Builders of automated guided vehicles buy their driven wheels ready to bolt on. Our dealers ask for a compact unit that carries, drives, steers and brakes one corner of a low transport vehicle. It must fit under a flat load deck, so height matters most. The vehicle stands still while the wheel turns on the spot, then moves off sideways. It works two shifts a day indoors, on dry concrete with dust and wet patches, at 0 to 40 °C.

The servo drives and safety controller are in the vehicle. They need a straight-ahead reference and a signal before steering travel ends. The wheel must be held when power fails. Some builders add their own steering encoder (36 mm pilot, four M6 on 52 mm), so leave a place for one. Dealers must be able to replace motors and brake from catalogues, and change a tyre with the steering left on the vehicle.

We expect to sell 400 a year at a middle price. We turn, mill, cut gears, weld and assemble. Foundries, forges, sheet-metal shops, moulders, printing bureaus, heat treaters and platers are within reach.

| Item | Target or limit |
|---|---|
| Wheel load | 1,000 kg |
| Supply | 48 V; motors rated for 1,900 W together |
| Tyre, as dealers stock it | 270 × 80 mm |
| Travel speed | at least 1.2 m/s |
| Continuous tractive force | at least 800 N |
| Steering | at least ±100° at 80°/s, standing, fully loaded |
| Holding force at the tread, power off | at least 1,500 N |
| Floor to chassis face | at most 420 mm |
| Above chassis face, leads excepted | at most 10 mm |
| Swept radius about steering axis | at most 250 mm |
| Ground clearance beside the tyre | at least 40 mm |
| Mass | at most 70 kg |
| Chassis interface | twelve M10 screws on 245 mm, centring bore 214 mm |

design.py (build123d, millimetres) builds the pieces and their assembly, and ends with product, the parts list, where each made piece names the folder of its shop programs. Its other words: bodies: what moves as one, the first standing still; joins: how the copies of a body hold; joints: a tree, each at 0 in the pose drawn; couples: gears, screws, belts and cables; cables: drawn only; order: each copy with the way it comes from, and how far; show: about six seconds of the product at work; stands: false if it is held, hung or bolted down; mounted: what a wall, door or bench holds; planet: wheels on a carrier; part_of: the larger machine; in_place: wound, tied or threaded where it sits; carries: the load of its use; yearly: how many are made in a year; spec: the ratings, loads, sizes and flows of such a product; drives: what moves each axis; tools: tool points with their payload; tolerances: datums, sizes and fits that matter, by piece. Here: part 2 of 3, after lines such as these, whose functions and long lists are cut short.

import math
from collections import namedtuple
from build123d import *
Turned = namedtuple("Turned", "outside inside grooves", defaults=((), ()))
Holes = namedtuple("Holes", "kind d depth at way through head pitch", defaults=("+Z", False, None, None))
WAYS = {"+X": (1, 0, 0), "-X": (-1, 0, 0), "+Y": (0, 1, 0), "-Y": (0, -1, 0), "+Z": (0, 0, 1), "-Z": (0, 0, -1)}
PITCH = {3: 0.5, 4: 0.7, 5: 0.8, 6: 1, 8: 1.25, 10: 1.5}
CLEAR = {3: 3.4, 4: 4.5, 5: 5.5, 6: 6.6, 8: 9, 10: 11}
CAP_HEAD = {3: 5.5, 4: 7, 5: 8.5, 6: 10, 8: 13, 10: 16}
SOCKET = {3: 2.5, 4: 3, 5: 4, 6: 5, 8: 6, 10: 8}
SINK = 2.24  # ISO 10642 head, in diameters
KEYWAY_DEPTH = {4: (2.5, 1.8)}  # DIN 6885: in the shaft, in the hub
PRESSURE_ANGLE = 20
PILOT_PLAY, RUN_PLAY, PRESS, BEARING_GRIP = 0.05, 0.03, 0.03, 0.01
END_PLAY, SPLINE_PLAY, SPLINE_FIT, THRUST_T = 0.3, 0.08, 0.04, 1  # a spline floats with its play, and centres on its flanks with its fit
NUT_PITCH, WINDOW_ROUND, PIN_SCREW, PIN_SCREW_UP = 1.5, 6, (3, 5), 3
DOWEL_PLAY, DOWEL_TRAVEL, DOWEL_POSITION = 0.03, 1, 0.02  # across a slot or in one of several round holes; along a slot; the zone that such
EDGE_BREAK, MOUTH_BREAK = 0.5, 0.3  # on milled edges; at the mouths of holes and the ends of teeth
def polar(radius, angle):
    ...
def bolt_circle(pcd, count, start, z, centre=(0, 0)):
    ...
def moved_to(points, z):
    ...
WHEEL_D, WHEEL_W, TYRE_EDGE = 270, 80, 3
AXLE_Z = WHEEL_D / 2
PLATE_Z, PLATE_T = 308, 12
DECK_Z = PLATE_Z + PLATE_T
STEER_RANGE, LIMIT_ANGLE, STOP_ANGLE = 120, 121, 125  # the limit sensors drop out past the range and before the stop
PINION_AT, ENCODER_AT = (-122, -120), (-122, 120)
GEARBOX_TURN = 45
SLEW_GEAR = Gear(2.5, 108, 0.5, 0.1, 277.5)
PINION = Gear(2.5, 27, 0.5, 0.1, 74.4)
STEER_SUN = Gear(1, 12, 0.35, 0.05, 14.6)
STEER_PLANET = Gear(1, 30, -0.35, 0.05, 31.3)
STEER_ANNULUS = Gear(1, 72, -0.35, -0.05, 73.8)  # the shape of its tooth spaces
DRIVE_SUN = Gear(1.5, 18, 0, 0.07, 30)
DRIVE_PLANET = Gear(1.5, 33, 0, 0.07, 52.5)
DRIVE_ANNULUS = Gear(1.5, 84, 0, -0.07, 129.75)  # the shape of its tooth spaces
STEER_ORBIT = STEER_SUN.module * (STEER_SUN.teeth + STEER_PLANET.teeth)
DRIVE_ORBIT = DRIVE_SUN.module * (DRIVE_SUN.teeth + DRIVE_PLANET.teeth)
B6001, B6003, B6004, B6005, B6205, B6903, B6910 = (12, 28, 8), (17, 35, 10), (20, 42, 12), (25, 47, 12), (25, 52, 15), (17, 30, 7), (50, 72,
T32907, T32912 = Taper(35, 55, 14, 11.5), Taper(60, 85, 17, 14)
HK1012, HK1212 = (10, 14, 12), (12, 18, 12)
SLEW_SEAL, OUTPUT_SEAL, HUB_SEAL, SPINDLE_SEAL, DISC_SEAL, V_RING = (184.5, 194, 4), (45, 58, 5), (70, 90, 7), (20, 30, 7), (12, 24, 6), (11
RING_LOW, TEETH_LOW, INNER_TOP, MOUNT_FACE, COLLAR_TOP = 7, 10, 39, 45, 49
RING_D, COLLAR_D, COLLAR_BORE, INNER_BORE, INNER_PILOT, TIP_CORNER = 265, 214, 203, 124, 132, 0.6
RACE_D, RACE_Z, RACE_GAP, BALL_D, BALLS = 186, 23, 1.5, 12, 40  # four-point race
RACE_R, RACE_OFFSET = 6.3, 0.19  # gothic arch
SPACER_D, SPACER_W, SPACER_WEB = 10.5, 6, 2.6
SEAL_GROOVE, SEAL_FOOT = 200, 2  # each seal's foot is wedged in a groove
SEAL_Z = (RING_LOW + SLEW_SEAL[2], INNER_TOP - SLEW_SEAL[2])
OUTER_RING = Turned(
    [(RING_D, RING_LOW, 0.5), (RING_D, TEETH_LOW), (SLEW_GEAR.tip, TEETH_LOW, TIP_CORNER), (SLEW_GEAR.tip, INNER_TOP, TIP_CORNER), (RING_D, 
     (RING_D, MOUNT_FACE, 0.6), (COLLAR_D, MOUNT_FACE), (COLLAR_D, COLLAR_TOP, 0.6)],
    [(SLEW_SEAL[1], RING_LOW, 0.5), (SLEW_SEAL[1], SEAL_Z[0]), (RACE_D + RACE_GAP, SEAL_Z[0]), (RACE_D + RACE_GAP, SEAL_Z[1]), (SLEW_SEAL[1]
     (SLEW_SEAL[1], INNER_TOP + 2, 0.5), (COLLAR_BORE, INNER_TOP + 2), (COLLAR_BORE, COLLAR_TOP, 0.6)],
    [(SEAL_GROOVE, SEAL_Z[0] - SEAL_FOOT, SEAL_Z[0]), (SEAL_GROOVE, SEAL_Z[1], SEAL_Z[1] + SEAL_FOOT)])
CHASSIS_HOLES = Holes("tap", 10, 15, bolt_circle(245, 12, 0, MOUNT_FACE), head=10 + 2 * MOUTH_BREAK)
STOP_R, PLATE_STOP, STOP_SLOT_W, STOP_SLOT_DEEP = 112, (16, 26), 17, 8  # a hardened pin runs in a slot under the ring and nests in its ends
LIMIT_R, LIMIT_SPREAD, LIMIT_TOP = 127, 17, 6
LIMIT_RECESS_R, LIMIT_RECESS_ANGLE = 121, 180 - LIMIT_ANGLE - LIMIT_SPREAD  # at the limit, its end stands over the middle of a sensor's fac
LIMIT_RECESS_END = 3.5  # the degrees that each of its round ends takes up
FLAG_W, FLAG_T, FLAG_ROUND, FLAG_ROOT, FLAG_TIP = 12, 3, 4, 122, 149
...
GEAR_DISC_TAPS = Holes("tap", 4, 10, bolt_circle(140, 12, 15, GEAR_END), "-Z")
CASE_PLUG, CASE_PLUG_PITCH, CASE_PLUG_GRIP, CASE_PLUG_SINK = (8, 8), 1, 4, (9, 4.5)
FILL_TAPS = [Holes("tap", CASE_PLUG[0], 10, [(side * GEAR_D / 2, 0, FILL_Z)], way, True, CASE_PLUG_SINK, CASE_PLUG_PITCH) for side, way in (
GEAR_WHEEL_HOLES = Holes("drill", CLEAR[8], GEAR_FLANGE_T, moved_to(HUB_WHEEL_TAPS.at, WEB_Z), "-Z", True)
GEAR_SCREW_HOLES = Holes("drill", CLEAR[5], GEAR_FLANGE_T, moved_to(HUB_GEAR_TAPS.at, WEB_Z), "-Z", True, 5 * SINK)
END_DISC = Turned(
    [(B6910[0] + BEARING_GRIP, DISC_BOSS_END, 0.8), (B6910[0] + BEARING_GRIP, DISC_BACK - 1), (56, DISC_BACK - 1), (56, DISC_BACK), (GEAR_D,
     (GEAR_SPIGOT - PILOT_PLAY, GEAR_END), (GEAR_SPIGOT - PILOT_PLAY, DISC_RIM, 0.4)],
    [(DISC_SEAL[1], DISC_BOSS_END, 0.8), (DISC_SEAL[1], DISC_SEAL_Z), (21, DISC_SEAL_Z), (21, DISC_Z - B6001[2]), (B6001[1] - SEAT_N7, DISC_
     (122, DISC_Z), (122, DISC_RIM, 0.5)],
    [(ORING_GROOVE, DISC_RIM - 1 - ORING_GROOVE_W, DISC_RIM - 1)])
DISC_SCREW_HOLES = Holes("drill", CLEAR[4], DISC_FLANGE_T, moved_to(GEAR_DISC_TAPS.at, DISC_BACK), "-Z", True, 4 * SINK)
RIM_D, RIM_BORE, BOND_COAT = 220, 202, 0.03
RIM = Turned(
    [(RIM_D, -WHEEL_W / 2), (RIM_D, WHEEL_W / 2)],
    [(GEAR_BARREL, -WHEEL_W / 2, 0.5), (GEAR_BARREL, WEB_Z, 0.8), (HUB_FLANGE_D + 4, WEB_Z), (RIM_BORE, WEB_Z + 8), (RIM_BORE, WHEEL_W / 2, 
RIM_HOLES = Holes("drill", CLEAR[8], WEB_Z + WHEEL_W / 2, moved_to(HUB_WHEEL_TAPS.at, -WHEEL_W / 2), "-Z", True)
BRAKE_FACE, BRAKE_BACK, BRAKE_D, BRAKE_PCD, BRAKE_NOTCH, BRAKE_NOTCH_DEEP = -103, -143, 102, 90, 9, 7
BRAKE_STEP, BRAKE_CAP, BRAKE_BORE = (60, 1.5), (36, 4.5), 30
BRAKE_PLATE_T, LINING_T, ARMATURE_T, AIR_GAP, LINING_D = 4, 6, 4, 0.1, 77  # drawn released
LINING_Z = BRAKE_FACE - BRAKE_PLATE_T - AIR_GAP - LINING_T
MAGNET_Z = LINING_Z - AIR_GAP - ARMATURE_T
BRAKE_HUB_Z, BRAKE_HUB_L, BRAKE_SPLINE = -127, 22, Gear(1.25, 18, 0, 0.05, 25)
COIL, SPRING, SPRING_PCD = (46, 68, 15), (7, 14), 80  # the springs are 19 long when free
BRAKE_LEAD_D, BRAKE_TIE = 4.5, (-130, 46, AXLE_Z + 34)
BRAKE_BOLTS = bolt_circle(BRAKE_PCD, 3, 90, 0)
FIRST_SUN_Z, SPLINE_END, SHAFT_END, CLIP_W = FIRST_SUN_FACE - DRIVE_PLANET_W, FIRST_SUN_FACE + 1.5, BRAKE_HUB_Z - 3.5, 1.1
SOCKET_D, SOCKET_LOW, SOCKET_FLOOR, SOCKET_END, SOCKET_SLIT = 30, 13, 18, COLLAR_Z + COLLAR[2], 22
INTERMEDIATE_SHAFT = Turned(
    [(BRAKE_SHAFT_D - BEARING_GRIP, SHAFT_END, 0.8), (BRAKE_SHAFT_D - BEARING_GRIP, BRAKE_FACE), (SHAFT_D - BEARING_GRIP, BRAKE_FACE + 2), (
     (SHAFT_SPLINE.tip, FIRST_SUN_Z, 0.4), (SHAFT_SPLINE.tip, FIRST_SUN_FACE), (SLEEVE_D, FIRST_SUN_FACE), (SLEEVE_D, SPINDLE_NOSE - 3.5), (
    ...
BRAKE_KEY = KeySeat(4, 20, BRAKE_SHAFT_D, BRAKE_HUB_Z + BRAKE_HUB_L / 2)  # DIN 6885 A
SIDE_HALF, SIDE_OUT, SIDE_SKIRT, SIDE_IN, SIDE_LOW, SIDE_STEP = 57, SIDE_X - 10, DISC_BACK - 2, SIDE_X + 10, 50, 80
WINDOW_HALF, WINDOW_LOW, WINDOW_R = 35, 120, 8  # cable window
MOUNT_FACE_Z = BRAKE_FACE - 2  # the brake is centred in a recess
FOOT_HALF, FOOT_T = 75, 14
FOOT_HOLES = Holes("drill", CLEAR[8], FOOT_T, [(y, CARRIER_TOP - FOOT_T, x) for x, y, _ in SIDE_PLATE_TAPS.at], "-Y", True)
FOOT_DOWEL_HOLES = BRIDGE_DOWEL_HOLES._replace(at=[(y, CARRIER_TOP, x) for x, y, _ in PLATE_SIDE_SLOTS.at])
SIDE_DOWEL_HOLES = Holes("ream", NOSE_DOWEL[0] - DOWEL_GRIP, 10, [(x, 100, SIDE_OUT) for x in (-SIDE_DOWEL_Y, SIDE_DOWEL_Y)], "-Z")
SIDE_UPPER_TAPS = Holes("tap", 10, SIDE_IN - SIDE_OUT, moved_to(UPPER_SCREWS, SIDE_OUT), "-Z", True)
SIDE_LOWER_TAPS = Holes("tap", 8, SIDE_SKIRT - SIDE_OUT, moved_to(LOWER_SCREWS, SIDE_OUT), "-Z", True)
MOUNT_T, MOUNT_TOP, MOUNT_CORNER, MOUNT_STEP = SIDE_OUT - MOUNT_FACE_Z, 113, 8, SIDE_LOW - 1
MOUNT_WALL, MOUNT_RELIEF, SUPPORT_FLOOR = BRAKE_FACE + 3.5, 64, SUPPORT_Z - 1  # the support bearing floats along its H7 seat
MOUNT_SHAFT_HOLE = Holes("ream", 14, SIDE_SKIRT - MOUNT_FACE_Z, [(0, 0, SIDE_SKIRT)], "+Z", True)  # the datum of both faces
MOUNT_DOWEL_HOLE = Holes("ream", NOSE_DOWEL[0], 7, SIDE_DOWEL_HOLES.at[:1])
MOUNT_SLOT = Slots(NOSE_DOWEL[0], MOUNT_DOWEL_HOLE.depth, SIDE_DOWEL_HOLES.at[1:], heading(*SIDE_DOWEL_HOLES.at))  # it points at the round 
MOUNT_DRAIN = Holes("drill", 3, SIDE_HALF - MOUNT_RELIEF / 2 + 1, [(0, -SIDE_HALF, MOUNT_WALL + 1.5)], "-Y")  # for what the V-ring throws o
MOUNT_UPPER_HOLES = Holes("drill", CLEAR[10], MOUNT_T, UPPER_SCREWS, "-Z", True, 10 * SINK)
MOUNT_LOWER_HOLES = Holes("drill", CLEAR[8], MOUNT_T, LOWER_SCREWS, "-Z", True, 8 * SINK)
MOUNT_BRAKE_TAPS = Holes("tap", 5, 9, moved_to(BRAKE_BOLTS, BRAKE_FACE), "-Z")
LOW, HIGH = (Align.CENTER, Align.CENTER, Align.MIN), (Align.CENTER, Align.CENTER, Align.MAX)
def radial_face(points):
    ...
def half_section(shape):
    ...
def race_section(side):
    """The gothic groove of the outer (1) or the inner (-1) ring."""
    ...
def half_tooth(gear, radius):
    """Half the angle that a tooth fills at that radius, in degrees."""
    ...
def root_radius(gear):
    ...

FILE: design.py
def gear_outline(gear, z, past=0):
    """Involute teeth, the first on +x; they run past the tip diameter where a turned blank gives the tips."""
    root, tip = root_radius(gear), gear.tip / 2 + past
    base = gear.module * gear.teeth / 2 * math.cos(math.radians(PRESSURE_ANGLE))
    radii = [max(root, base), 0.6 * max(root, base) + 0.4 * tip, tip]
    edges = []
    for k in range(gear.teeth):
        spot = lambda r, side, tooth=k: Vector(*polar(r, 360 * tooth / gear.teeth + side * half_tooth(gear, r)), z)
        edges += [Edge.make_three_point_arc(*(spot(r, side) for r in radii)) for side in (-1, 1)]
        edges += [Edge.make_line(spot(tip, -1), spot(tip, 1)), Edge.make_line(spot(root, 1), spot(root, -1, k + 1))]
        if root < base:
            edges += [Edge.make_line(spot(root, side), spot(base, side)) for side in (-1, 1)]
    face = Face(Wire(edges))
    return face if face.normal_at().Z > 0 else -face


def hob_teeth(gear, low, high):
    gaps = Face(Wire.make_circle(gear.tip / 2 + 5, Plane.XY.offset(low)), [gear_outline(gear, low, 0.05 * gear.module).outer_wire()])
    extrude(gaps, high - low, dir=(0, 0, 1), mode=Mode.SUBTRACT)


def broach_teeth(gear, low, high, turn=0):
    extrude(gear_outline(gear, low).rotate(Axis.Z, turn), high - low, dir=(0, 0, 1), mode=Mode.SUBTRACT)


def race_reach(side, off):
    """The radius of that ring's race, so far above or below the balls' centres."""
    return RACE_D / 2 + side * (math.sqrt(RACE_R**2 - (abs(off) + RACE_OFFSET) ** 2) - RACE_OFFSET)


def keyway_reach(key):
    return key.shaft / 2 + KEYWAY_DEPTH[key.width][1]


def broach_keyway(key, low, high):
    with Locations((0, 0, low)):
        Box(keyway_reach(key), key.width, high - low, align=(Align.MIN, Align.CENTER, Align.MIN), mode=Mode.SUBTRACT)


def key_plane(key):
    """The floor of a key seat, on the +x side of its shaft."""
    return Plane((key.shaft / 2 - KEYWAY_DEPTH[key.width][0], 0, key.middle), (0, 0, 1), (1, 0, 0))


def slot_face(plane, length, width):
    with BuildSketch(plane) as slot:
        SlotOverall(length, width)
    return slot.sketch


def mill_key_seat(key):
    extrude(slot_face(key_plane(key), key.length, key.width), key.width, mode=Mode.SUBTRACT)


def dowel_slot(slots, point):
    return slot_face(Plane(point, (*polar(1, slots.angle), 0), (0, 0, 1)), slots.d + DOWEL_TRAVEL, slots.d + DOWEL_PLAY)


def mill_dowel_slots(*rows):
    for slots in rows:
        for point in slots.at:
            extrude(dowel_slot(slots, point), -slots.depth, mode=Mode.SUBTRACT)


def window_sketch(windows, turn):
    middle = (*polar(windows.floor, turn), (windows.low + windows.high) / 2)
    with BuildSketch(Plane(middle, (*polar(1, turn + 90), 0), (*polar(1, turn), 0))) as window:
        RectangleRounded(windows.wide, windows.high - windows.low, WINDOW_ROUND)
    return window.sketch


def pin_screw_tap(windows):
    """For a window that looks along +x."""
    return Holes("tap", PIN_SCREW[0], windows.d / 2 - windows.pin + 0.5, [(windows.d / 2, 0, windows.high + PIN_SCREW_UP)], "+X", True)


def pin_screw_mouths(windows):
    return [Rot(0, 0, windows.turn + 120 * k) * mouth(pin_screw_tap(windows).at[0], "+X") for k in range(3)]


def mill_windows(windows):
    for k in range(3):
        extrude(window_sketch(windows, windows.turn + 120 * k), windows.wide, mode=Mode.SUBTRACT)
    with Locations(*pin_screw_mouths(windows)):
        Cylinder(PIN_SCREW[0] / 2, pin_screw_tap(windows).depth, align=HIGH, mode=Mode.SUBTRACT)


def mouth(point, way):
    return Location(Plane(point, z_dir=WAYS[way]))


def tap_drill(d, pitch=None):
    return round(d - (pitch or PITCH[d]) + 0.01, 1)


def ream_drill(d):
    return round(d - 0.2, 1)


def drilled_depth(holes):
    """How deep the drill's full diameter goes before the tap or the reamer."""
    if holes.through or holes.kind == "drill":
        return holes.depth
    return holes.depth + (2.5 * PITCH[holes.d] if holes.kind == "tap" else 1)


def drill(*rows):
    for holes in rows:
        with Locations(*(mouth(point, holes.way) for point in holes.at)):
            Cylinder(holes.d / 2, holes.depth, align=HIGH, mode=Mode.SUBTRACT)
            if drilled_depth(holes) > holes.depth:
                Cylinder((tap_drill(holes.d) if holes.kind == "tap" else ream_drill(holes.d)) / 2, drilled_depth(holes), align=HIGH, mode=Mode.SUBTRACT)
            if isinstance(holes.head, tuple):
                Cylinder(holes.head[0] / 2, holes.head[1], align=HIGH, mode=Mode.SUBTRACT)
            elif holes.head:
                Cone(holes.d / 2, holes.head / 2, (holes.head - holes.d) / 2, align=HIGH, mode=Mode.SUBTRACT)


def far_ends(holes):
    """Through holes, as seen from their other side."""
    at = [tuple(Vector(point) - Vector(WAYS[holes.way]) * holes.depth) for point in holes.at]
    return holes._replace(at=at, way={"+": "-", "-": "+"}[holes.way[0]] + holes.way[1], head=None)


def mouth_d(holes):
    return holes.head[0] if isinstance(holes.head, tuple) else holes.d


def break_mouths(*rows):
    for holes in rows:
        with Locations(*(mouth(point, holes.way) for point in holes.at)):
            Cone(mouth_d(holes) / 2, mouth_d(holes) / 2 + MOUTH_BREAK, MOUTH_BREAK, align=HIGH, mode=Mode.SUBTRACT)


def disc(d, low, high, mode=Mode.ADD):
    with Locations((0, 0, low)):
        Cylinder(d / 2, high - low, align=LOW, mode=mode)


def near(shapes, *points):
    return [shapes.sort_by_distance(point)[0] for point in points]


# ---------------------------------------------------------------- slewing ring and plate
def arc_slot(radius, width, middle, half_angle):
    """In the outer ring's underside."""
    with BuildSketch(Plane.XY.offset(RING_LOW)) as slot:
        with BuildLine():
            CenterArc((0, 0), radius, middle - half_angle, 2 * half_angle)
            offset(amount=width / 2)
        make_face()
    return slot.sketch


def limit_recess_sketch():
    return arc_slot(LIMIT_RECESS_R + 8, 16, 0, LIMIT_RECESS_ANGLE - LIMIT_RECESS_END)


def stop_slot_sketch():
    return arc_slot(STOP_R, STOP_SLOT_W, 180, STOP_ANGLE)


def flag_sketch(play=0):
    with BuildSketch(Plane.XY.offset(RING_LOW)) as flag, Locations((-(FLAG_ROOT + FLAG_TIP) / 2, 0)):
        RectangleRounded(FLAG_TIP - FLAG_ROOT + play, FLAG_W + play, FLAG_ROUND + play / 2)
    return flag.sketch


def make_outer_ring():
    with BuildPart() as ring:
        revolve(half_section(OUTER_RING), Axis.Z)
        revolve(race_section(1), Axis.Z, mode=Mode.SUBTRACT)
        extrude(limit_recess_sketch(), TEETH_LOW - RING_LOW, dir=(0, 0, 1), mode=Mode.SUBTRACT)
        extrude(stop_slot_sketch(), STOP_SLOT_DEEP, dir=(0, 0, 1), mode=Mode.SUBTRACT)
        extrude(flag_sketch(0.3), FLAG_T, mode=Mode.SUBTRACT)
        chamfer(near(ring.faces().sort_by(Axis.Z)[0].inner_wires(), (STOP_SLOT_W / 2 - STOP_R, 0, RING_LOW))[0].edges(), EDGE_BREAK)
        drill(CHASSIS_HOLES, FLAG_SCREW_HOLE)
        hob_teeth(SLEW_GEAR, TEETH_LOW - 1, INNER_TOP + 1)  # both ends of the teeth are then broken by MOUTH_BREAK, which is left undrawn
    return ring.part


def make_inner_ring():
    with BuildPart() as ring:
        revolve(half_section(INNER_RING), Axis.Z)
        revolve(race_section(-1), Axis.Z, mode=Mode.SUBTRACT)
        drill(INNER_BOLT_HOLES, BRACKET_TAPS, FILL_HOLE, PLUG_PIN_HOLE, GREASE_RISER, GREASE_DUCT)
        break_mouths(INNER_BOLT_HOLES)
    return ring.part


def make_filling_plug():
    with BuildPart() as plug:
        revolve(half_section(FILL_PLUG), Axis.Z)
        with Locations((0, 0, RACE_D / 2 - PLUG_RELIEF)):
            Cylinder(BALL_D / 2, 2 * FILL_D, rotation=(90, 0, 0), mode=Mode.SUBTRACT)
        drill(PLUG_CROSS_HOLE, PLUG_PULL_TAP)
    return plug.part


def make_ball_spacer():
    with BuildPart() as spacer:
        Cylinder(SPACER_D / 2, SPACER_W)
        with Locations(*((0, 0, side * (SPACER_WEB / 2 + RACE_R)) for side in (1, -1))):
            Sphere(RACE_R, mode=Mode.SUBTRACT)
    return spacer.part


def make_zero_flag():
    with BuildPart() as flag:
        extrude(flag_sketch(), FLAG_T)
        drill(FLAG_HOLE)
    return flag.part


def bracket_sketch():
    with BuildSketch() as arm:
        with BuildLine():
            flank = Line((BRACKET_HUB / 2 - 15, BRACKET_ROOT), (BRACKET_PCD / 2 + polar(BRACKET_TIP, 68)[0], polar(BRACKET_TIP, 68)[1]))
            RadiusArc(flank @ 1, (BRACKET_PCD / 2 + BRACKET_TIP, 0), BRACKET_TIP)
            mirror(about=Plane.XZ)
            Line(flank @ 0, ((flank @ 0).X, -BRACKET_ROOT))
        make_face()
        with Locations((BRACKET_PCD / 2, 0)):
            Circle(CLEAR[6] / 2, mode=Mode.SUBTRACT)
    with BuildSketch() as star:
        Circle(BRACKET_HUB / 2)
        with PolarLocations(0, 4, 45):
            add(arm.sketch)
        roots = [v for v in star.vertices() if abs(math.hypot(v.X, v.Y) - BRACKET_HUB / 2) < 0.01 and min(abs(v.X), abs(v.Y)) > 1]
        fillet(roots, BRACKET_BLEND)
        Circle(BRACKET_HOLE / 2, mode=Mode.SUBTRACT)
        with PolarLocations(TIE_PCD / 2, 4, 45), Locations((0, TIE_SPREAD), (0, -TIE_SPREAD)):
            Circle(TIE_HOLE / 2, mode=Mode.SUBTRACT)
    return star.sketch


def make_cable_bracket():
    with BuildPart() as bracket:
        extrude(bracket_sketch(), BRACKET_T)
    return bracket.part


PLATE_BORES = [(INNER_PILOT, (0, 0)), (GEARBOX_PILOT, PINION_AT), (ENCODER_BORE, ENCODER_AT)]


def plate_sketch():
    edge = PINION_AT[0] - LOBE_R
    with BuildSketch() as plate:
        with BuildLine():
            ThreePointArc((0, -PLATE_R), (PLATE_R, 0), (0, PLATE_R))
            Polyline((0, PLATE_R), (edge, PLATE_R), (edge, PINION_AT[1]), (PINION_AT[0], -PLATE_R), (0, -PLATE_R))
        make_face()
        with Locations(PINION_AT):
            Circle(LOBE_R)
        fillet(near(plate.vertices(), (edge, PLATE_R)), FAR_CORNER_R)
        fillet(near(plate.vertices(), (PINION_AT[0] + LOBE_R / 2, -PLATE_R)), LOBE_BLEND)
    return plate.sketch


def make_main_plate():
    with BuildPart() as plate:
        extrude(plate_sketch(), PLATE_T)
        for d, centre in PLATE_BORES:
            with Locations(centre):
                disc(d, 0, PLATE_T, Mode.SUBTRACT)
        chamfer(plate.faces().sort_by(Axis.Z)[-1].edges(), PLATE_EDGE)
        drill(PLATE_DOWEL_HOLE)
        mill_dowel_slots(PLATE_CARRIER_SLOT, PLATE_SIDE_SLOTS)
        chamfer(plate.faces().sort_by(Axis.Z)[0].edges(), PLATE_EDGE)
        drill(*PLATE_HOLES)
        break_mouths(*PLATE_HOLES, *(far_ends(holes) for holes in PLATE_HOLES))
    return plate.part


def make_pinion_cover():
    with BuildPart() as cover:
        with Locations(PINION_AT):
            disc(MESH_COVER_D, 0, MESH_COVER_LID[1])
        with Locations(*moved_to(MESH_COVER_HOLES.at, 0)):
            disc(MESH_COVER_FOOT[0], 0, MESH_COVER_FOOT[1])
        with Locations(PINION_AT):
            disc(MESH_COVER_D - 2 * MESH_COVER_WALL, 0, MESH_COVER_LID[0], Mode.SUBTRACT)
        flag_slit = (2 * FLAG_TIP, RING_LOW - MESH_COVER_GAP, RING_LOW + FLAG_T + MESH_COVER_GAP)
        for d, low, high in ((SLEW_GEAR.tip, 0, MESH_COVER_LID[0]), flag_slit, (RING_D, *MESH_COVER_LID)):
            disc(d + 2 * MESH_COVER_GAP, low, high, Mode.SUBTRACT)
        drill(MESH_COVER_HOLES)
    return cover.part


def lead_clamp(comb):
    """It presses its leads against the main plate."""
    first, last = comb.screws
    with BuildPart() as clamp:
        with BuildSketch(), Locations((comb.x, (first + last) / 2)):
            RectangleRounded(COMB_W, last - first + 2 * COMB_END, 3)
        extrude(amount=-COMB_H)
        with BuildSketch(Plane.YZ.offset(comb.x)):
            for d, y in comb.leads:
                with Locations((y, 0)):
                    SlotOverall(2 * (d - COMB_BITE), d, 90)
        extrude(amount=COMB_W, both=True, mode=Mode.SUBTRACT)
        drill(Holes("drill", CLEAR[5], COMB_H, [(comb.x, y, 0) for y in comb.screws], "+Z", True))
    return clamp.part


def make_traction_lead_clamp():
    return lead_clamp(TRACTION_COMB)


def make_steering_lead_clamp():
    return lead_clamp(STEERING_COMB)


# ---------------------------------------------------------------- steering drive
def meshed(gear, turn, mate, toward):
    """How far the mate is turned when it stands in that direction from a gear that is turned so far."""
    return toward + 180 + 180 / mate.teeth - (turn - toward) * gear.teeth / mate.teeth


def planet_turns(annulus, planet, carrier):
    return [(carrier + 120 * k) * (1 - annulus.teeth / planet.teeth) for k in range(3)]


def sun_turn(annulus, planet, sun, carrier):
    return meshed(planet, planet_turns(annulus, planet, carrier)[0], sun, carrier + 180)


OUTPUT_TURN = meshed(SLEW_GEAR, 0, PINION, math.degrees(math.atan2(PINION_AT[1], PINION_AT[0]))) - GEARBOX_TURN
STEER_CARRIER_TURN = sun_turn(STEER_ANNULUS, STEER_PLANET, STEER_SUN, OUTPUT_TURN)
INPUT_SUN_TURN = sun_turn(STEER_ANNULUS, STEER_PLANET, STEER_SUN, STEER_CARRIER_TURN)
DRIVE_CARRIER_TURN = sun_turn(DRIVE_ANNULUS, DRIVE_PLANET, DRIVE_SUN, FIXED_WINDOWS.turn)
FIRST_SUN_TURN = sun_turn(DRIVE_ANNULUS, DRIVE_PLANET, DRIVE_SUN, DRIVE_CARRIER_TURN)


def make_pinion():
    with BuildPart() as pinion:
        revolve(half_section(PINION_BLANK), Axis.Z)
        hob_teeth(PINION, PINION_TEETH_LOW, PINION_TOP)
        broach_teeth(PINION_SPLINE, PINION_LOW, PINION_FLOOR)
    return pinion.part


def make_retaining_disc():
    with BuildPart() as washer:
        revolve(half_section(RETAINING_DISC), Axis.Z)
    return washer.part


def make_gearbox_flange():
    with BuildPart() as flange:
        revolve(half_section(GEARBOX_FLANGE), Axis.Z)
        drill(FLANGE_MOUNT_TAPS, FLANGE_TIE_TAPS)
        mill_dowel_slots(FLANGE_SLOTS)
    return flange.part


def make_gearbox_ring():
    with BuildPart() as ring:
        revolve(half_section(GEARBOX_RING), Axis.Z)
        drill(BODY_TIE_HOLES, BODY_DOWEL_HOLES)
        broach_teeth(STEER_ANNULUS, BODY_LOW, FLANGE_LOW)
    return ring.part


def make_motor_adapter():
    with BuildPart() as adapter:
        revolve(half_section(ADAPTER), Axis.Z)
        with Locations((0, 0, ADAPTER_LOW)):
            Box(GEARBOX_D, GEARBOX_D, -ADAPTER_LOW, align=LOW, mode=Mode.INTERSECT)
        drill(ADAPTER_TIE_HOLES, ADAPTER_MOTOR_TAPS, ADAPTER_KEY_HOLE)
    return adapter.part


def make_output_shaft():
    """One piece with the second planet carrier."""
    with BuildPart() as shaft:
        revolve(half_section(OUTPUT_SHAFT), Axis.Z)
        drill(OUTPUT_END_TAP, OUTPUT_PIN_HOLES)
        mill_windows(OUTPUT_WINDOWS)
        hob_teeth(OUTPUT_SPLINE, OUTPUT_SPLINE_LOW, OUTPUT_TOP)
    return shaft.part


def make_output_nut():
    return turned(OUTPUT_NUT, SPANNER_HOLES, NUT_SCREW_TAP)

def make_input_clamp():
    with BuildPart() as clamp:
        revolve(half_section(INPUT_CLAMP), Axis.Z)
        broach_teeth(STEER_SPLINE, CLAMP_FLOOR, CLAMP_TOP, INPUT_SUN_TURN)
        drill(PINCH_CLEAR, PINCH_TAP)
        with Locations((-PINCH_SEAT, PINCH_Y, PINCH_Z)):
            Box(CLAMP_D, CLAMP_D, PINCH_NOTCH, align=(Align.MAX, Align.MAX, Align.CENTER), mode=Mode.SUBTRACT)
        with Locations((0, *CLAMP_SAW_AT)):
            Cylinder(CLAMP_SAW / 2, CLAMP_SLIT, rotation=(0, 90, 0), mode=Mode.SUBTRACT)
        with Locations((0, 0, CLAMP_COLLAR)):
            Box(CLAMP_D, CLAMP_D, CLAMP_SLIT, align=(Align.CENTER, Align.MAX, Align.MIN), mode=Mode.SUBTRACT)
    return clamp.part


def planet_carrier(blank, holes, spline):
    with BuildPart() as carrier:
        revolve(half_section(blank), Axis.Z)
        drill(holes)
        broach_teeth(spline, 0, holes.depth)
    return carrier.part


def spur_gear(blank, gear, spline=None, turn=0):
    width = blank.outside[-1][1]
    with BuildPart() as wheel:
        revolve(half_section(blank), Axis.Z)
        hob_teeth(gear, 0, width)
        if spline:
            broach_teeth(spline, 0, width, turn)
    return wheel.part


def turned(shape, *holes):
    with BuildPart() as piece:
        revolve(half_section(shape), Axis.Z)
        drill(*holes)
    return piece.part


def make_steering_carrier():
    return planet_carrier(STEER_CARRIER, STEER_CARRIER_HOLES, STEER_SPLINE)


def make_steering_sun():
    return spur_gear(STEER_SUN_BLANK, STEER_SUN)


def make_sealing_disc():
    return turned(SEALING_DISC)


def make_thrust_disc():
    with BuildPart() as washer:
        disc(THRUST_DISC_D, 0, THRUST_T)
    return washer.part


def make_thrust_washer():
    return make_ring(*THRUST_WASHER, THRUST_T)


def make_input_sun():
    return spur_gear(INPUT_SUN_BLANK, STEER_SUN)


def make_steering_planet():
    return spur_gear(STEER_PLANET_BLANK, STEER_PLANET)


def make_steering_planet_pin():
    return turned(STEER_PIN)


# ---------------------------------------------------------------- traction drive
def carrier_sketch(z, with_arm):
    """The section of the casting at z; it shrinks by the draft from the parting beyond the arm's outer face."""
    lean = (ARM_OUT - z) * math.tan(math.radians(DRAFT))
    top, low = CARRIER_TOP + CAST_STOCK + 2 - lean, BRIDGE_LOW - 1 + lean
    with BuildSketch(Plane.XY.offset(z)) as section:
        with Locations((0, low)):
            Rectangle(2 * (BRIDGE_HALF + 0.5 - lean), top - low, align=(Align.CENTER, Align.MIN))
        with BuildSketch(mode=Mode.SUBTRACT):
            Rectangle(2 * (TROUGH_HALF + lean), 2 * top, align=(Align.CENTER, Align.MIN))
            Circle(TROUGH_R + 1 - lean, mode=Mode.SUBTRACT)
        if with_arm:
            with BuildSketch():
                Circle(ARM_R - lean)
                Rectangle(2 * (ARM_HALF - lean), 2 * ARM_R, mode=Mode.INTERSECT)
            Rectangle(2 * (NECK_HALF - lean), low, align=(Align.CENTER, Align.MIN))
            throats = [(side * NECK_HALF, y) for side in (1, -1) for y in (low, ARM_R * 0.6)]
            fillet(near(section.sketch_local.vertices(), *throats), 2 * CAST_ROUND)
        else:
            Circle(ARCH_R - 1 + lean, mode=Mode.SUBTRACT)
        floor = math.sqrt(TROUGH_R**2 - TROUGH_HALF**2)
        fillet(near(section.sketch_local.vertices(), (TROUGH_HALF, floor), (-TROUGH_HALF, floor)), CAST_ROUND)
    return section.sketch


def carrier_casting(stock):
    """The bent arm, with that much stock on the two faces of its pad."""
    with BuildPart() as casting:
        loft([carrier_sketch(ARM_OUT + stock, True), carrier_sketch(ARM_IN, True)], ruled=True)
        loft([carrier_sketch(ARM_IN, False), carrier_sketch(BRIDGE_END, False)], ruled=True)
        with Locations((0, 0, ARM_IN)):
            Cone(PAD_D / 2 - (ARM_IN - PAD_Z + stock), PAD_D / 2, ARM_IN - PAD_Z + stock, align=HIGH)
        fillet(near(casting.edges(), (0, ARCH_R, ARM_IN)), ARCH_ROOT)
    return casting.part


def make_wheel_carrier():
    with BuildPart() as carrier:
        add(carrier_casting(0))
        split(bisect_by=Plane((0, CARRIER_TOP, 0), z_dir=(0, -1, 0)))
        disc(ARM_BORE, PAD_Z, ARM_OUT, Mode.SUBTRACT)
        disc(DRIVE_MOTOR.pilot, ARM_OUT - DRIVE_MOTOR.pilot_high - 0.5, ARM_OUT, Mode.SUBTRACT)  # 130 frame servo: pilot 110, 4 M8 on 145
        chamfer(carrier.faces().filter_by(Plane.XZ).group_by(Axis.Y)[-1].edges(), EDGE_BREAK)
        chamfer(carrier.faces().sort_by(Axis.Z)[-1].inner_wires()[0].edges(), EDGE_BREAK)
        with BuildPart(mode=Mode.INTERSECT) as crown:  # it breaks the edge of the motor face
            extrude(carrier_sketch(ARM_OUT, True), BRIDGE_END - ARM_OUT - 1)
            chamfer(crown.faces().sort_by(Axis.Z)[-1].edges(), EDGE_BREAK)
        drill(ARM_MOTOR_TAPS, ARM_SPINDLE_TAPS, BRIDGE_HOLES, BRIDGE_DOWEL_HOLES, COLLAR_KEY_HOLE)
    return carrier.part


def make_spindle():
    return turned(SPINDLE, SPINDLE_BOLT_HOLES, NOSE_TAPS, NOSE_DOWEL_HOLES)


def make_wheel_nut():
    return turned(WHEEL_NUT, WHEEL_NUT_HOLES)


def make_fixed_carrier():
    with BuildPart() as carrier:
        revolve(half_section(FIXED_CARRIER), Axis.Z)
        drill(FIXED_PIN_HOLES, FIXED_SCREW_HOLES, FIXED_DOWEL_HOLES, LOCK_PIN_HOLE)
        mill_windows(FIXED_WINDOWS)
    return carrier.part


def make_traction_carrier():
    return planet_carrier(DRIVE_CARRIER, DRIVE_CARRIER_HOLES, DRIVE_SPLINE)


def make_first_sun():
    return spur_gear(FIRST_SUN, DRIVE_SUN, SUN_SPLINE, -FIRST_SUN_TURN)


def make_second_sun():
    return spur_gear(SECOND_SUN, DRIVE_SUN)


def make_traction_planet():
    return spur_gear(DRIVE_PLANET_BLANK, DRIVE_PLANET)


def make_traction_planet_pin():
    return turned(DRIVE_PIN)


def make_intermediate_shaft():
    with BuildPart() as shaft:
        revolve(half_section(INTERMEDIATE_SHAFT), Axis.Z)
        mill_key_seat(BRAKE_KEY)
        with Locations((0, 0, SOCKET_END)):
            Box(CLAMP_SLIT, 2 * SOCKET_D, SOCKET_SLIT, align=HIGH, mode=Mode.SUBTRACT)
        hob_teeth(SHAFT_SPLINE._replace(tip=SLEEVE_D), FIRST_SUN_Z, SPLINE_END)
    return shaft.part


def make_hub():
    return turned(HUB, HUB_WHEEL_TAPS, HUB_GEAR_TAPS)


def make_ring_gear():
    with BuildPart() as ring:
        revolve(half_section(RING_GEAR), Axis.Z)
        drill(GEAR_WHEEL_HOLES, GEAR_SCREW_HOLES, GEAR_DISC_TAPS, *FILL_TAPS)
        broach_teeth(DRIVE_ANNULUS, GEAR_END, HUB_FACE)
    return ring.part


def make_end_disc():
    return turned(END_DISC, DISC_SCREW_HOLES)


def make_rim():
    return turned(RIM, RIM_HOLES)


def make_tyre():
    with BuildPart() as tyre:
        Cylinder(WHEEL_D / 2, WHEEL_W)
        fillet(tyre.edges().filter_by(GeomType.CIRCLE), TYRE_EDGE)
        Cylinder(RIM_D / 2 + BOND_COAT, WHEEL_W, mode=Mode.SUBTRACT)
    return tyre.part


def side_plate_sketch():
    with BuildSketch(Plane.XY.offset(SIDE_OUT)) as outline:
        with Locations((0, SIDE_LOW)):
            Rectangle(2 * SIDE_HALF, CARRIER_TOP - SIDE_LOW, align=(Align.CENTER, Align.MIN))
        fillet(outline.vertices().group_by(Axis.Y)[0], MOUNT_CORNER)
        with Locations((0, CARRIER_TOP)):
            Rectangle(2 * FOOT_HALF, FOOT_T, align=(Align.CENTER, Align.MAX))
        fillet(near(outline.vertices(), *((side * SIDE_HALF, CARRIER_TOP - FOOT_T) for side in (1, -1))), 2)
        with Locations((0, WINDOW_LOW)):
            RectangleRounded(2 * WINDOW_HALF, CARRIER_TOP, WINDOW_R, align=(Align.CENTER, Align.MIN), mode=Mode.SUBTRACT)
    return outline.sketch


def make_side_plate():
    with BuildPart() as plate:
        extrude(side_plate_sketch(), SIDE_IN - SIDE_OUT)
        with Locations((0, SIDE_STEP, SIDE_SKIRT)):
            Box(2 * SIDE_HALF, SIDE_STEP, SIDE_IN - SIDE_SKIRT, align=(Align.CENTER, Align.MAX, Align.MIN), mode=Mode.SUBTRACT)
        drill(FOOT_HOLES, FOOT_DOWEL_HOLES, SIDE_DOWEL_HOLES, SIDE_UPPER_TAPS, SIDE_LOWER_TAPS)
    return plate.part


def brake_plate_sketch():
    with BuildSketch(Plane.XY.offset(MOUNT_FACE_Z)) as outline:
        Rectangle(2 * SIDE_HALF, MOUNT_TOP, align=(Align.CENTER, Align.MIN))
        fillet(outline.vertices().group_by(Axis.Y)[-1], MOUNT_CORNER)
        Circle(SIDE_HALF)
    return outline.sketch


def make_brake_plate():
    """The foot of the fork's second leg: the support bearing's seat on one face, the brake's recess on the other."""
    with BuildPart() as plate:
        extrude(brake_plate_sketch(), SIDE_SKIRT - MOUNT_FACE_Z)
        with Locations((0, MOUNT_STEP, SIDE_OUT)):
            Box(2 * SIDE_HALF, MOUNT_TOP, SIDE_SKIRT - SIDE_OUT, align=(Align.CENTER, Align.MIN, Align.MIN), mode=Mode.SUBTRACT)
        disc(B6910[1] + BEARING_GRIP, SUPPORT_FLOOR, SIDE_SKIRT, Mode.SUBTRACT)
        chamfer(near(plate.edges(), (B6910[1] / 2, 0, SIDE_SKIRT + 1)), 0.5)
        disc(MOUNT_RELIEF, MOUNT_WALL, SIDE_SKIRT, Mode.SUBTRACT)
        disc(BRAKE_D + PILOT_PLAY, MOUNT_FACE_Z, BRAKE_FACE, Mode.SUBTRACT)  # size 08 brake: 102 across, 3 M5 on 90
        drill(MOUNT_SHAFT_HOLE, MOUNT_UPPER_HOLES, MOUNT_LOWER_HOLES, MOUNT_BRAKE_TAPS, MOUNT_DOWEL_HOLE, MOUNT_DRAIN)
        mill_dowel_slots(MOUNT_SLOT)
    return plate.part


# ---------------------------------------------------------------- bought: standard parts
def hexagon(across, z):
    with BuildSketch(Plane.XY.offset(z)) as flats:
        RegularPolygon(across / 2, 6, major_radius=False)
    return flats.sketch


def screw(outline, d, length, key, deep):
    with BuildPart() as piece:
        revolve(half_section(Turned([(d, -length, 0.1 * d), *outline])), Axis.Z)
        extrude(hexagon(key, outline[-1][1]), -deep, mode=Mode.SUBTRACT)
    return piece.part


def make_cap_screw(d, length):
    return screw([(d, 0), (CAP_HEAD[d], 0), (CAP_HEAD[d], d, 0.1 * d)], d, length, SOCKET[d], 0.55 * d)


def make_sunk_screw(d, length):
    return screw([(d, -d * (SINK - 1) / 2), (d * SINK, 0)], d, length, {4: 2.5, 5: 3, 6: 4, 8: 5, 10: 6}[d], 0.44 * d)


def make_button_screw(d, length):
    return screw([(d, 0), (1.75 * d, 0), (1.75 * d, 0.08 * d), (1.58 * d, 0.22 * d), (1.25 * d, 0.42 * d), (0.8 * d, 0.55 * d)], d, length, 4, 0.35 * d)


def make_set_screw(d, length):
    return screw([(d, 0)], d, length, d / 2, 0.4 * d)


def make_taper_plug():
    """Its 1:16 taper is drawn parallel."""
    return make_set_screw(*CASE_PLUG)


def make_dowel(d, length):
    return turned(Turned([(d, 0, 0.1 * d), (d, length, 0.1 * d)]))


def make_ring(bore, outside, width):
    with BuildPart() as ring:
        disc(outside, 0, width)
        disc(bore, 0, width, Mode.SUBTRACT)
    return ring.part


def make_bearing_rings(bore, outside, width):
    between = bore + 0.32 * (outside - bore)
    return make_ring(bore, between, width), make_ring(between + 0.1, outside, width)


def make_support_bearing():
    """The row of balls is drawn as one ring on the inner race."""
    bore, outside, width = B6910
    middle, ball = (bore + outside) / 2, 0.3 * (outside - bore)
    with BuildPart() as inner:
        add(make_ring(bore, middle - RUN_PLAY, width))
        with Locations((0, 0, width / 2)):
            Torus(middle / 2, ball / 2)
    with BuildPart() as outer:
        add(make_ring(middle + 3 * RUN_PLAY, outside, width))
        with Locations((0, 0, width / 2)):
            Torus(middle / 2, ball / 2 + RUN_PLAY, mode=Mode.SUBTRACT)
    return inner.part, outer.part


def make_needle_cup(bore, outside, width):
    return make_ring(bore + RUN_PLAY, outside, width)


def make_taper_rings(bearing):
    """The cone with its rollers, and the cup; z = 0 at the cone's back face."""
    bore, outside, width, cup = bearing
    nose, small, back, large = (bore + share * (outside - bore) for share in (0.24, 0.62, 0.4, 0.84))
    cone = Turned([(back, 0), (back, 1.5), (large, 1.5), (large, width - cup), (small, width - 1), (nose, width - 1), (nose, width)], [(bore, 0, 0.6), (bore, width, 0.3)])
    track = [(large + 2 * RUN_PLAY, width - cup), (small + 2 * RUN_PLAY, width - 1), (small + 2 * RUN_PLAY, width)]
    return turned(cone), turned(Turned([(outside, width - cup, 0.3), (outside, width, 0.6)], track))


def make_slewing_seal():
    """A strip with a square foot; its lip leans away from the balls, so that spent grease can leave."""
    bore, rebate, width = SLEW_SEAL
    with BuildPart() as seal:
        revolve(radial_face([(SEAL_GROOVE, 0), (SEAL_GROOVE, SEAL_FOOT), (rebate - 3, SEAL_FOOT), (bore + 1.5, width - 0.5), (bore, width - 0.5), (bore, width - 1.5), (rebate - 4, 0)]), Axis.Z)
    return seal.part


def make_v_ring():
    """It is stretched on to its shaft; its lip lies on z = 0."""
    bore, outside, width = V_RING
    with BuildPart() as ring:
        revolve(radial_face([(bore, 1.5), (outside - 1, 0), (outside, 0), (outside, 0.4), (bore + 2.5, 2), (outside, 2.2), (outside - 2, width), (bore, width)]), Axis.Z)
    return ring.part


def make_clamp_collar():
    outside, width = COLLAR[1:]
    with BuildPart() as collar:
        add(make_ring(*COLLAR))
        Box(CLAMP_SLIT, outside, width, align=(Align.CENTER, Align.MIN, Align.MIN), mode=Mode.SUBTRACT)
        drill(Holes("drill", CLEAR[6], outside / 2, [(outside / 2, COLLAR_SCREW_Y, width / 2)], "+X", True, (CAP_HEAD[6] + 0.5, outside / 2 - COLLAR_SEAT)),
              Holes("tap", 6, outside / 2, [(0, COLLAR_SCREW_Y, width / 2)], "+X", True))
    return collar.part


def make_grease_nipple():
    with BuildPart() as nipple:
        revolve(half_section(Turned([(6, -5.5, 0.6), (6, 3), (4.6, 3.6), (4.6, 5), (6.5, 6.5), (6.5, 7.5), (3.5, 10)], [(2, -5.5), (2, 10)])), Axis.Z)
        extrude(hexagon(7, 0), 3)
        disc(2, 0, 3, Mode.SUBTRACT)
    return nipple.part


def make_lip_seal(bore, outside, width):
    """Its lip points to z = 0."""
    wall = min(1.5, width / 4)
    with BuildPart() as seal:
        revolve(radial_face([(outside, 0), (outside, width), (bore + wall, width), (bore, width / 3), (bore, wall / 2), (bore + 2 * wall, wall / 2),
                             (bore + 3 * wall, width - wall), (outside - 2 * wall, width - wall), (outside - 2 * wall, 0)]), Axis.Z)
    return seal.part


def make_o_ring():
    with BuildPart() as ring:
        Torus((ORING[0] + ORING[1]) / 2, ORING[1] / 2)
    return ring.part


def make_circlip(bore, outside, thick, gap=2.5):
    with BuildPart() as clip:
        add(make_ring(bore, outside, thick))
        Box(outside, gap, 2 * thick, align=(Align.MAX, Align.CENTER, Align.CENTER), mode=Mode.SUBTRACT)
    return clip.part


def make_key(key):
    with BuildPart() as piece:
        extrude(slot_face(Plane.XY, key.length, key.width), key.width)
    return piece.part


def make_ball():
    with BuildPart() as ball:
        Sphere(BALL_D / 2)
    return ball.part


def make_grommet():
    with BuildPart() as grommet:
        disc(GROMMET_D, -GROMMET_LIP, BRACKET_T + GROMMET_LIP)
        fillet(grommet.edges().filter_by(GeomType.CIRCLE), GROMMET_LIP - 0.2)
        revolve(radial_face([(BRACKET_HOLE, 0), (GROMMET_D, 0), (GROMMET_D, BRACKET_T), (BRACKET_HOLE, BRACKET_T)]), Axis.Z, mode=Mode.SUBTRACT)
        disc(GROMMET_BORE, -GROMMET_LIP, BRACKET_T + GROMMET_LIP, Mode.SUBTRACT)
        fillet([e for e in grommet.edges().filter_by(GeomType.CIRCLE) if e.radius < GROMMET_BORE / 2 + 0.1], 2)
    return grommet.part


def make_hole_plug(hole, cap):
    return turned(Turned([(hole.d + 0.4, -6, 0.6), (hole.d + 0.4, 0), (cap, 0), (cap, 0.5), (cap - 5, 1.1)]))


def make_cable_tie():
    with BuildPart() as tie:
        disc(BRAKE_LEAD_D + 2, 0, 2.5)
        with Locations((-1, BRAKE_LEAD_D / 2 + 2, 1.25)):
            Box(4.5, 4, 4.5)
        disc(BRAKE_LEAD_D, -2, 5, Mode.SUBTRACT)
    return tie.part


def make_sensor():
    return turned(Turned([(5, SENSOR_END - 4), (5, SENSOR_END), (SENSOR_D, SENSOR_END, 0.5), (SENSOR_D, PLATE_T + LIMIT_TOP, 0.4)]))


def make_sensor_nut():
    with BuildPart() as nut:
        extrude(hexagon(13, 0), NUT_T)
        disc(SENSOR_D, 0, NUT_T, Mode.SUBTRACT)
    return nut.part


def make_gland(flats):
    with BuildPart() as gland:
        extrude(hexagon(flats, 0), 5)
        disc(flats - 2, 5, 9)
        extrude(hexagon(flats, 9), 8)
        with Locations((0, 0, GLAND_H)):
            Cone(flats / 2 - 0.2, flats / 2 - 2, 4, align=HIGH)
    return gland.part


# ---------------------------------------------------------------- bought: servo motors; z = 0 on the flange, the shaft points to +z
def servo_sketch(servo, z):
    flat = servo.flat
    with BuildSketch(Plane.XY.offset(z)) as section:
        Rectangle(servo.side, 2 * flat)
        Rectangle(2 * flat, servo.side)
        hollows = near(section.vertices(), *((x * flat, y * flat) for x in (1, -1) for y in (1, -1)))
        fillet(hollows, 6.5)
        fillet([v for v in section.vertices() if max(abs(v.X), abs(v.Y)) > servo.side / 2 - 0.01], 2.5)
    return section.sketch


def front_bearing_z(servo):
    return servo.pilot_high - 1 - servo.front[2]


def make_servo_flange(servo):
    with BuildPart() as flange:
        Box(servo.side, servo.side, servo.flange, align=HIGH)
        disc(servo.corner, -servo.flange, 0, Mode.INTERSECT)
        disc(servo.pilot - PILOT_PLAY, 0, servo.pilot_high)
        disc(servo.front[1] + 8, front_bearing_z(servo) - 1, 0)
        disc(servo.front[1], -servo.core[0], servo.pilot_high - 1, Mode.SUBTRACT)
        disc(servo.front[0] + 2, 0, servo.pilot_high, Mode.SUBTRACT)
        drill(Holes("drill", servo.hole, servo.flange, bolt_circle(servo.pcd, 4, 45, 0), "+Z", True))
    return flange.part


def hollow_servo(servo):
    disc(servo.stator, -servo.wall, 0, Mode.SUBTRACT)
    disc(servo.rear[1], -servo.case, 0, Mode.SUBTRACT)
    disc(servo.stator - 16, -servo.case, -servo.wall - servo.rear[2], Mode.SUBTRACT)


def make_steering_motor_case():
    servo = STEER_MOTOR
    with BuildPart() as case:
        extrude(servo_sketch(servo, -servo.case), servo.case - servo.flange)
        ribs = [(0, side * (RIB_FROM + k * RIB_PITCH), -RIB_END) for side in (1, -1) for k in range(RIBS)]
        with PolarLocations(servo.side / 2, 4), Locations(*ribs):
            Box(1.6, RIB_GROOVE, RIB_END, align=LOW, mode=Mode.SUBTRACT)
        hollow_servo(servo)
    return case.part


def make_traction_motor_case():
    servo = DRIVE_MOTOR
    with BuildPart() as case:
        extrude(servo_sketch(servo, -servo.case), servo.case - servo.flange)
        with BuildSketch(Plane.XY.offset(-servo.case)):
            Rectangle(servo.side, 2 * PANEL_HALF)
            Circle(PANEL_R, mode=Mode.SUBTRACT)
        extrude(amount=servo.case, mode=Mode.SUBTRACT)
        hollow_servo(servo)
    return case.part


def make_servo_cover(servo, screws=()):
    with BuildPart() as cover:
        extrude(servo_sketch(servo, -servo.length), servo.length - servo.case)
        chamfer(cover.faces().sort_by(Axis.Z)[0].edges(), 1)
        disc(servo.stator - 16, -servo.length + 2.5, 0, Mode.SUBTRACT)
        for x, y in screws:
            with Locations((x, y, -servo.case)):
                Box(COVER_SCREW_D + 2, COVER_SCREW_D + 2, 6, align=HIGH, mode=Mode.SUBTRACT)
            with Locations((y, x, -servo.case - 4)):
                Box(COVER_NOTCH, COVER_NOTCH, servo.length, align=HIGH, mode=Mode.SUBTRACT)
    return cover.part


def make_stator(servo):
    """Twelve teeth of laminations."""
    start, end = servo.core
    with BuildPart() as stator:
        with BuildSketch(Plane.XY.offset(-end)):
            Circle(servo.stator / 2)
            Circle(servo.rotor / 2 + 0.6, mode=Mode.SUBTRACT)
            with PolarLocations((servo.stator + servo.rotor) / 4, 12):
                Rectangle(*winding_slot(servo), mode=Mode.SUBTRACT)
        extrude(amount=end - start)
    return stator.part


def winding_slot(servo):
    return 0.3 * (servo.stator - servo.rotor), 0.15 * servo.rotor


def make_winding(servo):
    start, end = servo.core
    head = servo.stator / 12
    with BuildPart() as winding:
        disc(servo.stator - 5, -end - head, -start + head)
        disc(servo.rotor + 4, -end - head, -start + head, Mode.SUBTRACT)
        disc(servo.stator, -end, -start, Mode.SUBTRACT)
        with PolarLocations((servo.stator + servo.rotor) / 4, 12), Locations((0, 0, -end)):
            Box(*winding_slot(servo), end - start, align=LOW)
    return winding.part

def make_rotor(servo):
    """Shaft, magnet drum and code disc."""
    start, end = servo.core
    code, front, rear = -servo.length + 10, front_bearing_z(servo), -servo.wall
    with BuildPart() as rotor:
        revolve(half_section(Turned([
            (30, code), (30, code + 1.5), (servo.rear[0] - RUN_PLAY, code + 1.5), (servo.rear[0] - RUN_PLAY, rear), (servo.rear[0] + 4, rear), (servo.rear[0] + 4, -end),
            (servo.rotor, -end), (servo.rotor, -start), (servo.front[0] + 4, -start), (servo.front[0] + 4, front), (servo.front[0] - RUN_PLAY, front),
            (servo.front[0] - RUN_PLAY, servo.pilot_high), (servo.shaft - BEARING_GRIP, servo.pilot_high), (servo.shaft - BEARING_GRIP, servo.shaft_long, 0.8)])), Axis.Z)
    return rotor.part


def make_encoder_board(servo):
    low = -servo.length + 5
    with BuildPart() as board:
        disc(servo.stator - 16, low, low + 1.6)
        with Locations((11, 0, low + 1.6), (-11, 0, low + 1.6)):
            Box(7, 7, 2, align=LOW)
    return board.part


def make_motor_outlet():
    low, high = OUTLET_Z
    side = STEER_MOTOR.side / 2
    with BuildPart() as outlet:
        with Locations((0, side, low)):
            Box(OUTLET_W, OUTLET_OUT - side, high - low, align=(Align.CENTER, Align.MIN, Align.MIN))
        fillet(outlet.edges().filter_by(Axis.Z).group_by(Axis.Y)[-1], 3)
        with Locations(*((x, (side + OUTLET_OUT) / 2, high) for x in OUTLET_PORTS)):
            Cone(5.8, 4.8, 14, align=LOW)
        with Locations(*((x, OUTLET_SEAT, z) for x, z in OUTLET_SCREWS)):
            Box(OUTLET_SCREW_D + 1.5, OUTLET_W, OUTLET_SCREW_D + 1.5, align=(Align.CENTER, Align.MIN, Align.CENTER), mode=Mode.SUBTRACT)
    return outlet.part


def make_cover_screw(d=COVER_SCREW_D):
    """A bright screw head on a motor's cover or outlet."""
    with BuildPart() as head:
        disc(d, -2 * d / 3, 0)
        fillet(head.edges().sort_by(Axis.Z)[0], d / 4)
        extrude(hexagon(0.4 * d, -2 * d / 3), d / 3, mode=Mode.SUBTRACT)
    return head.part


def make_rating_plate():
    with BuildPart() as plate:
        disc(2 * PANEL_R + 0.6, -74, -32)
        disc(2 * PANEL_R, -74, -32, Mode.SUBTRACT)
        with BuildSketch(Plane.YZ), Locations((0, -53)):
            RectangleRounded(34, 42, 3)
        extrude(amount=DRIVE_MOTOR.side, mode=Mode.INTERSECT)
    return plate.part


# ---------------------------------------------------------------- bought: spring-applied brake, size 08
def brake_plate_part(low, high, hole):
    with BuildPart() as plate:
        disc(BRAKE_D, low, high)
        disc(BRAKE_BORE + 6, low, high, Mode.SUBTRACT)
        drill(Holes("drill", hole, high - low, moved_to(BRAKE_BOLTS, high), "+Z", True))
    return plate.part


def make_friction_plate():
    """With the three sleeves that set the air gap."""
    with BuildPart() as plate:
        add(brake_plate_part(BRAKE_FACE - BRAKE_PLATE_T, BRAKE_FACE, CLEAR[5]))
        with Locations(*BRAKE_BOLTS):
            disc(9, MAGNET_Z, BRAKE_FACE - BRAKE_PLATE_T)
            disc(CLEAR[5], MAGNET_Z, BRAKE_FACE, Mode.SUBTRACT)
    return plate.part


def make_armature():
    return brake_plate_part(MAGNET_Z, MAGNET_Z + ARMATURE_T, 9.2)


def make_magnet_body():
    back = BRAKE_BACK - BRAKE_STEP[1]
    with BuildPart() as body:
        revolve(half_section(Turned([(BRAKE_STEP[0], back, 0.5), (BRAKE_STEP[0], BRAKE_BACK), (BRAKE_D, BRAKE_BACK, 1), (BRAKE_D, MAGNET_Z)], [(BRAKE_BORE, back), (BRAKE_BORE, MAGNET_Z)])), Axis.Z)
        with Locations((0, 0, MAGNET_Z - COIL[2])):
            add(make_ring(*COIL), mode=Mode.SUBTRACT)
        with BuildSketch(Plane.XY.offset(BRAKE_BACK)), PolarLocations(BRAKE_PCD / 2 + BRAKE_NOTCH, 3, 90):
            SlotCenterToCenter(2 * BRAKE_NOTCH, 2 * BRAKE_NOTCH)
        extrude(amount=BRAKE_NOTCH_DEEP, mode=Mode.SUBTRACT)
        drill(Holes("drill", CLEAR[5], MAGNET_Z - BRAKE_BACK, moved_to(BRAKE_BOLTS, MAGNET_Z), "+Z", True),
              Holes("drill", SPRING[0] + 0.4, SPRING[1], bolt_circle(SPRING_PCD, 6, 0, MAGNET_Z)),
              Holes("drill", 5, 7, bolt_circle(50, 4, 0, back), "-Z"),
              Holes("drill", 3, 5, bolt_circle(50, 3, 75, back), "-Z"))
    return body.part


def make_brake_cap():
    back = BRAKE_BACK - BRAKE_STEP[1]
    return turned(Turned([(BRAKE_CAP[0], back - BRAKE_CAP[1], 0.8), (BRAKE_CAP[0], back), (BRAKE_BORE, back), (BRAKE_BORE, back + 5)]))


def make_brake_disc():
    with BuildPart() as lining:
        disc(LINING_D, LINING_Z, LINING_Z + LINING_T)
        broach_teeth(BRAKE_SPLINE, LINING_Z, LINING_Z + LINING_T)
    return lining.part


def make_brake_hub():
    with BuildPart() as hub:
        extrude(gear_outline(BRAKE_SPLINE, BRAKE_HUB_Z), BRAKE_HUB_L)
        disc(BRAKE_SHAFT_D, BRAKE_HUB_Z, BRAKE_FACE, Mode.SUBTRACT)
        broach_keyway(BRAKE_KEY, BRAKE_HUB_Z, BRAKE_FACE)
    return hub.part


# ---------------------------------------------------------------- places
PLATE = Pos(0, 0, PLATE_Z)
DECK = Pos(0, 0, DECK_Z)
GEARBOX = Pos(*PINION_AT, PLATE_Z) * Rot(0, 0, GEARBOX_TURN)
AXLE = Location(Plane((0, 0, AXLE_Z), (0, 1, 0), (1, 0, 0)))
STEER_SERVO = GEARBOX * Pos(0, 0, ADAPTER_LOW)
DRIVE_SERVO = AXLE * Pos(0, 0, ARM_OUT) * Rot(0, 180, 0)
OUTPUT = GEARBOX * Rot(0, 0, OUTPUT_TURN)
COLLAR_SCREW = AXLE * mouth((COLLAR_SEAT, COLLAR_SCREW_Y, COLLAR_Z + COLLAR[2] / 2), "+X")
GLANDS = [Pos(x, y, AXLE_Z + DRIVE_MOTOR.side / 2) * Rot(0, 0, 30) for x, y in GLAND_AT]
FLIP = Rot(180, 0, 0)
LAST_BALL = 7.45  # the last ball goes in without spacers, so many degrees from its neighbours
BALL_STEP = (360 - 2 * LAST_BALL) / (BALLS - 2)
BALL_ANGLES = [90] + [90 + LAST_BALL + BALL_STEP * k for k in range(BALLS - 1)]
SPACER_ANGLES = [a + BALL_STEP / 2 for a in BALL_ANGLES[1:-1]]


def up(z):
    return Pos(0, 0, z)


def seats(frame, holes, sunk=0):
    """Where the screws or pins of a row of holes stand: on the floor of their counterbores, or sunk so far."""
    deep = holes.head[1] if isinstance(holes.head, tuple) else sunk
    return [frame * mouth(point, holes.way) * up(-deep) for point in holes.at]


def pin_screw_seats(frame, windows):
    return [frame * place * up(windows.pin + PIN_SCREW[1] - windows.d / 2) for place in pin_screw_mouths(windows)]


def planet_set(frame, orbit, annulus, planet, stages):
    """For each planet of both stages: the place of its carrier's face."""
    return [frame * Pos(*polar(orbit / 2, carrier + 120 * k), z) * Rot(0, 0, turn) for z, carrier in stages for k, turn in enumerate(planet_turns(annulus, planet, carrier))]


STEER_PLANETS = planet_set(GEARBOX, STEER_ORBIT, STEER_ANNULUS, STEER_PLANET, zip(STEER_STAGE_Z, (STEER_CARRIER_TURN, OUTPUT_TURN)))
DRIVE_PLANETS = planet_set(AXLE, DRIVE_ORBIT, DRIVE_ANNULUS, DRIVE_PLANET, zip(DRIVE_STAGE_Z, (DRIVE_CARRIER_TURN, FIXED_WINDOWS.turn)))

if __name__ == "__main__":
    ball, spacer, slew_seal, sensor, nut = make_ball(), make_ball_spacer(), make_slewing_seal(), make_sensor(), make_sensor_nut()
    steer_planet, steer_pin, steer_needle = make_steering_planet(), make_steering_planet_pin(), make_needle_cup(*HK1012)
    drive_planet, drive_pin, drive_needle = make_traction_planet(), make_traction_planet_pin(), make_needle_cup(*HK1212)
    inner_6005, outer_6005 = make_bearing_rings(*B6005)
    inner_6903, outer_6903 = make_bearing_rings(*B6903)
    inner_6001, outer_6001 = make_bearing_rings(*B6001)
    inner_6910, outer_6910 = make_support_bearing()
    output_cone, output_cup = make_taper_rings(T32907)
    cone, cup = make_taper_rings(T32912)
    o_ring, dowel_8x16, dowel_8x20, m4x12 = make_o_ring(), make_dowel(*NOSE_DOWEL), make_dowel(*CARRIER_DOWEL), make_sunk_screw(4, 12)
    m8x25, m8x20, m6x16, m6x20, m10x40 = (make_cap_screw(*size) for size in ((8, 25), (8, 20), (6, 16), (6, 20), (10, 40)))
    output_bearings = [GEARBOX * up(UPPER_CONE_Z) * FLIP, GEARBOX * up(LOWER_CONE_Z)]
    wheel_bearings = [AXLE * up(INNER_CONE_Z) * FLIP, AXLE * up(OUTER_CONE_Z)]
    sensors = [PLATE * Pos(x, y) * Rot(0, 0, math.degrees(math.atan2(y, x)) + 30) for x, y in (*LIMIT_SENSORS_AT, ZERO_SENSOR_AT)]
    assembly = Compound(children=[
        DECK * make_outer_ring(),  # Outer ring-1
        DECK * make_inner_ring(),  # Inner ring-1
        *[DECK * Pos(*polar(RACE_D / 2, a), RACE_Z) * ball for a in BALL_ANGLES],  # Slewing ball
        *[DECK * Rot(0, 0, a) * Pos(RACE_D / 2, 0, RACE_Z) * Rot(90, 0, 0) * spacer for a in SPACER_ANGLES],  # Ball spacer
        DECK * Location(Plane((0, 0, RACE_Z), (0, 0, 1), (0, 1, 0))) * make_filling_plug(),  # Filling plug-1
        seats(DECK, PLUG_PIN_HOLE, PLUG_PIN[1] + 1)[0] * make_dowel(*PLUG_PIN),  # Plug pin-1
        *[DECK * place * slew_seal for place in (up(SEAL_Z[1]), up(SEAL_Z[0]) * FLIP)],  # Slewing seal
        seats(PLATE, PLATE_STOP_HOLE, PLATE_T)[0] * make_dowel(*PLATE_STOP),  # Plate stop-1
        DECK * make_zero_flag(),  # Zero flag-1
        seats(DECK, FLAG_HOLE)[0] * make_sunk_screw(4, 8),  # Flag screw-1
        *[place * m10x40 for place in seats(DECK, INNER_BOLT_HOLES)],  # Ring screw
        DECK * up(INNER_TOP) * make_cable_bracket(),  # Cable bracket-1
        *[place * make_button_screw(6, 10) for place in seats(DECK, BRACKET_TAPS, -BRACKET_T)],  # Bracket screw
        DECK * up(INNER_TOP) * make_grommet(),  # Grommet-1
        PLATE * make_main_plate(),  # Main plate-1
        seats(PLATE, NIPPLE_TAP, PLATE_T)[0] * FLIP * make_grease_nipple(),  # Grease nipple-1
        PLATE * make_traction_lead_clamp(),  # Traction lead clamp-1
        PLATE * make_steering_lead_clamp(),  # Steering lead clamp-1
        *[place * FLIP * make_cap_screw(5, 25) for place in seats(PLATE, COMB_TAPS, PLATE_T + COMB_H)],  # Lead clamp screw
        *[place * make_cap_screw(10, 60) for place in seats(AXLE, BRIDGE_HOLES)],  # Plate screw
        *[place * dowel_8x20 for place in seats(AXLE, BRIDGE_DOWEL_HOLES, BRIDGE_DOWEL_HOLES.depth)],  # Carrier dowel
        *[place * sensor for place in sensors[:2]],  # Limit sensor
        sensors[2] * sensor,  # Zero sensor-1
        *[place * up(z) * nut for z in (PLATE_T, -NUT_T) for place in sensors],  # Sensor nut
        OUTPUT * make_pinion(),  # Pinion-1
        OUTPUT * up(PINION_FLOOR) * make_retaining_disc(),  # Retaining disc-1
        OUTPUT * up(PINION_FLOOR + DISC_T) * make_sunk_screw(6, 16),  # Pinion screw-1
        DECK * make_pinion_cover(),  # Pinion cover-1
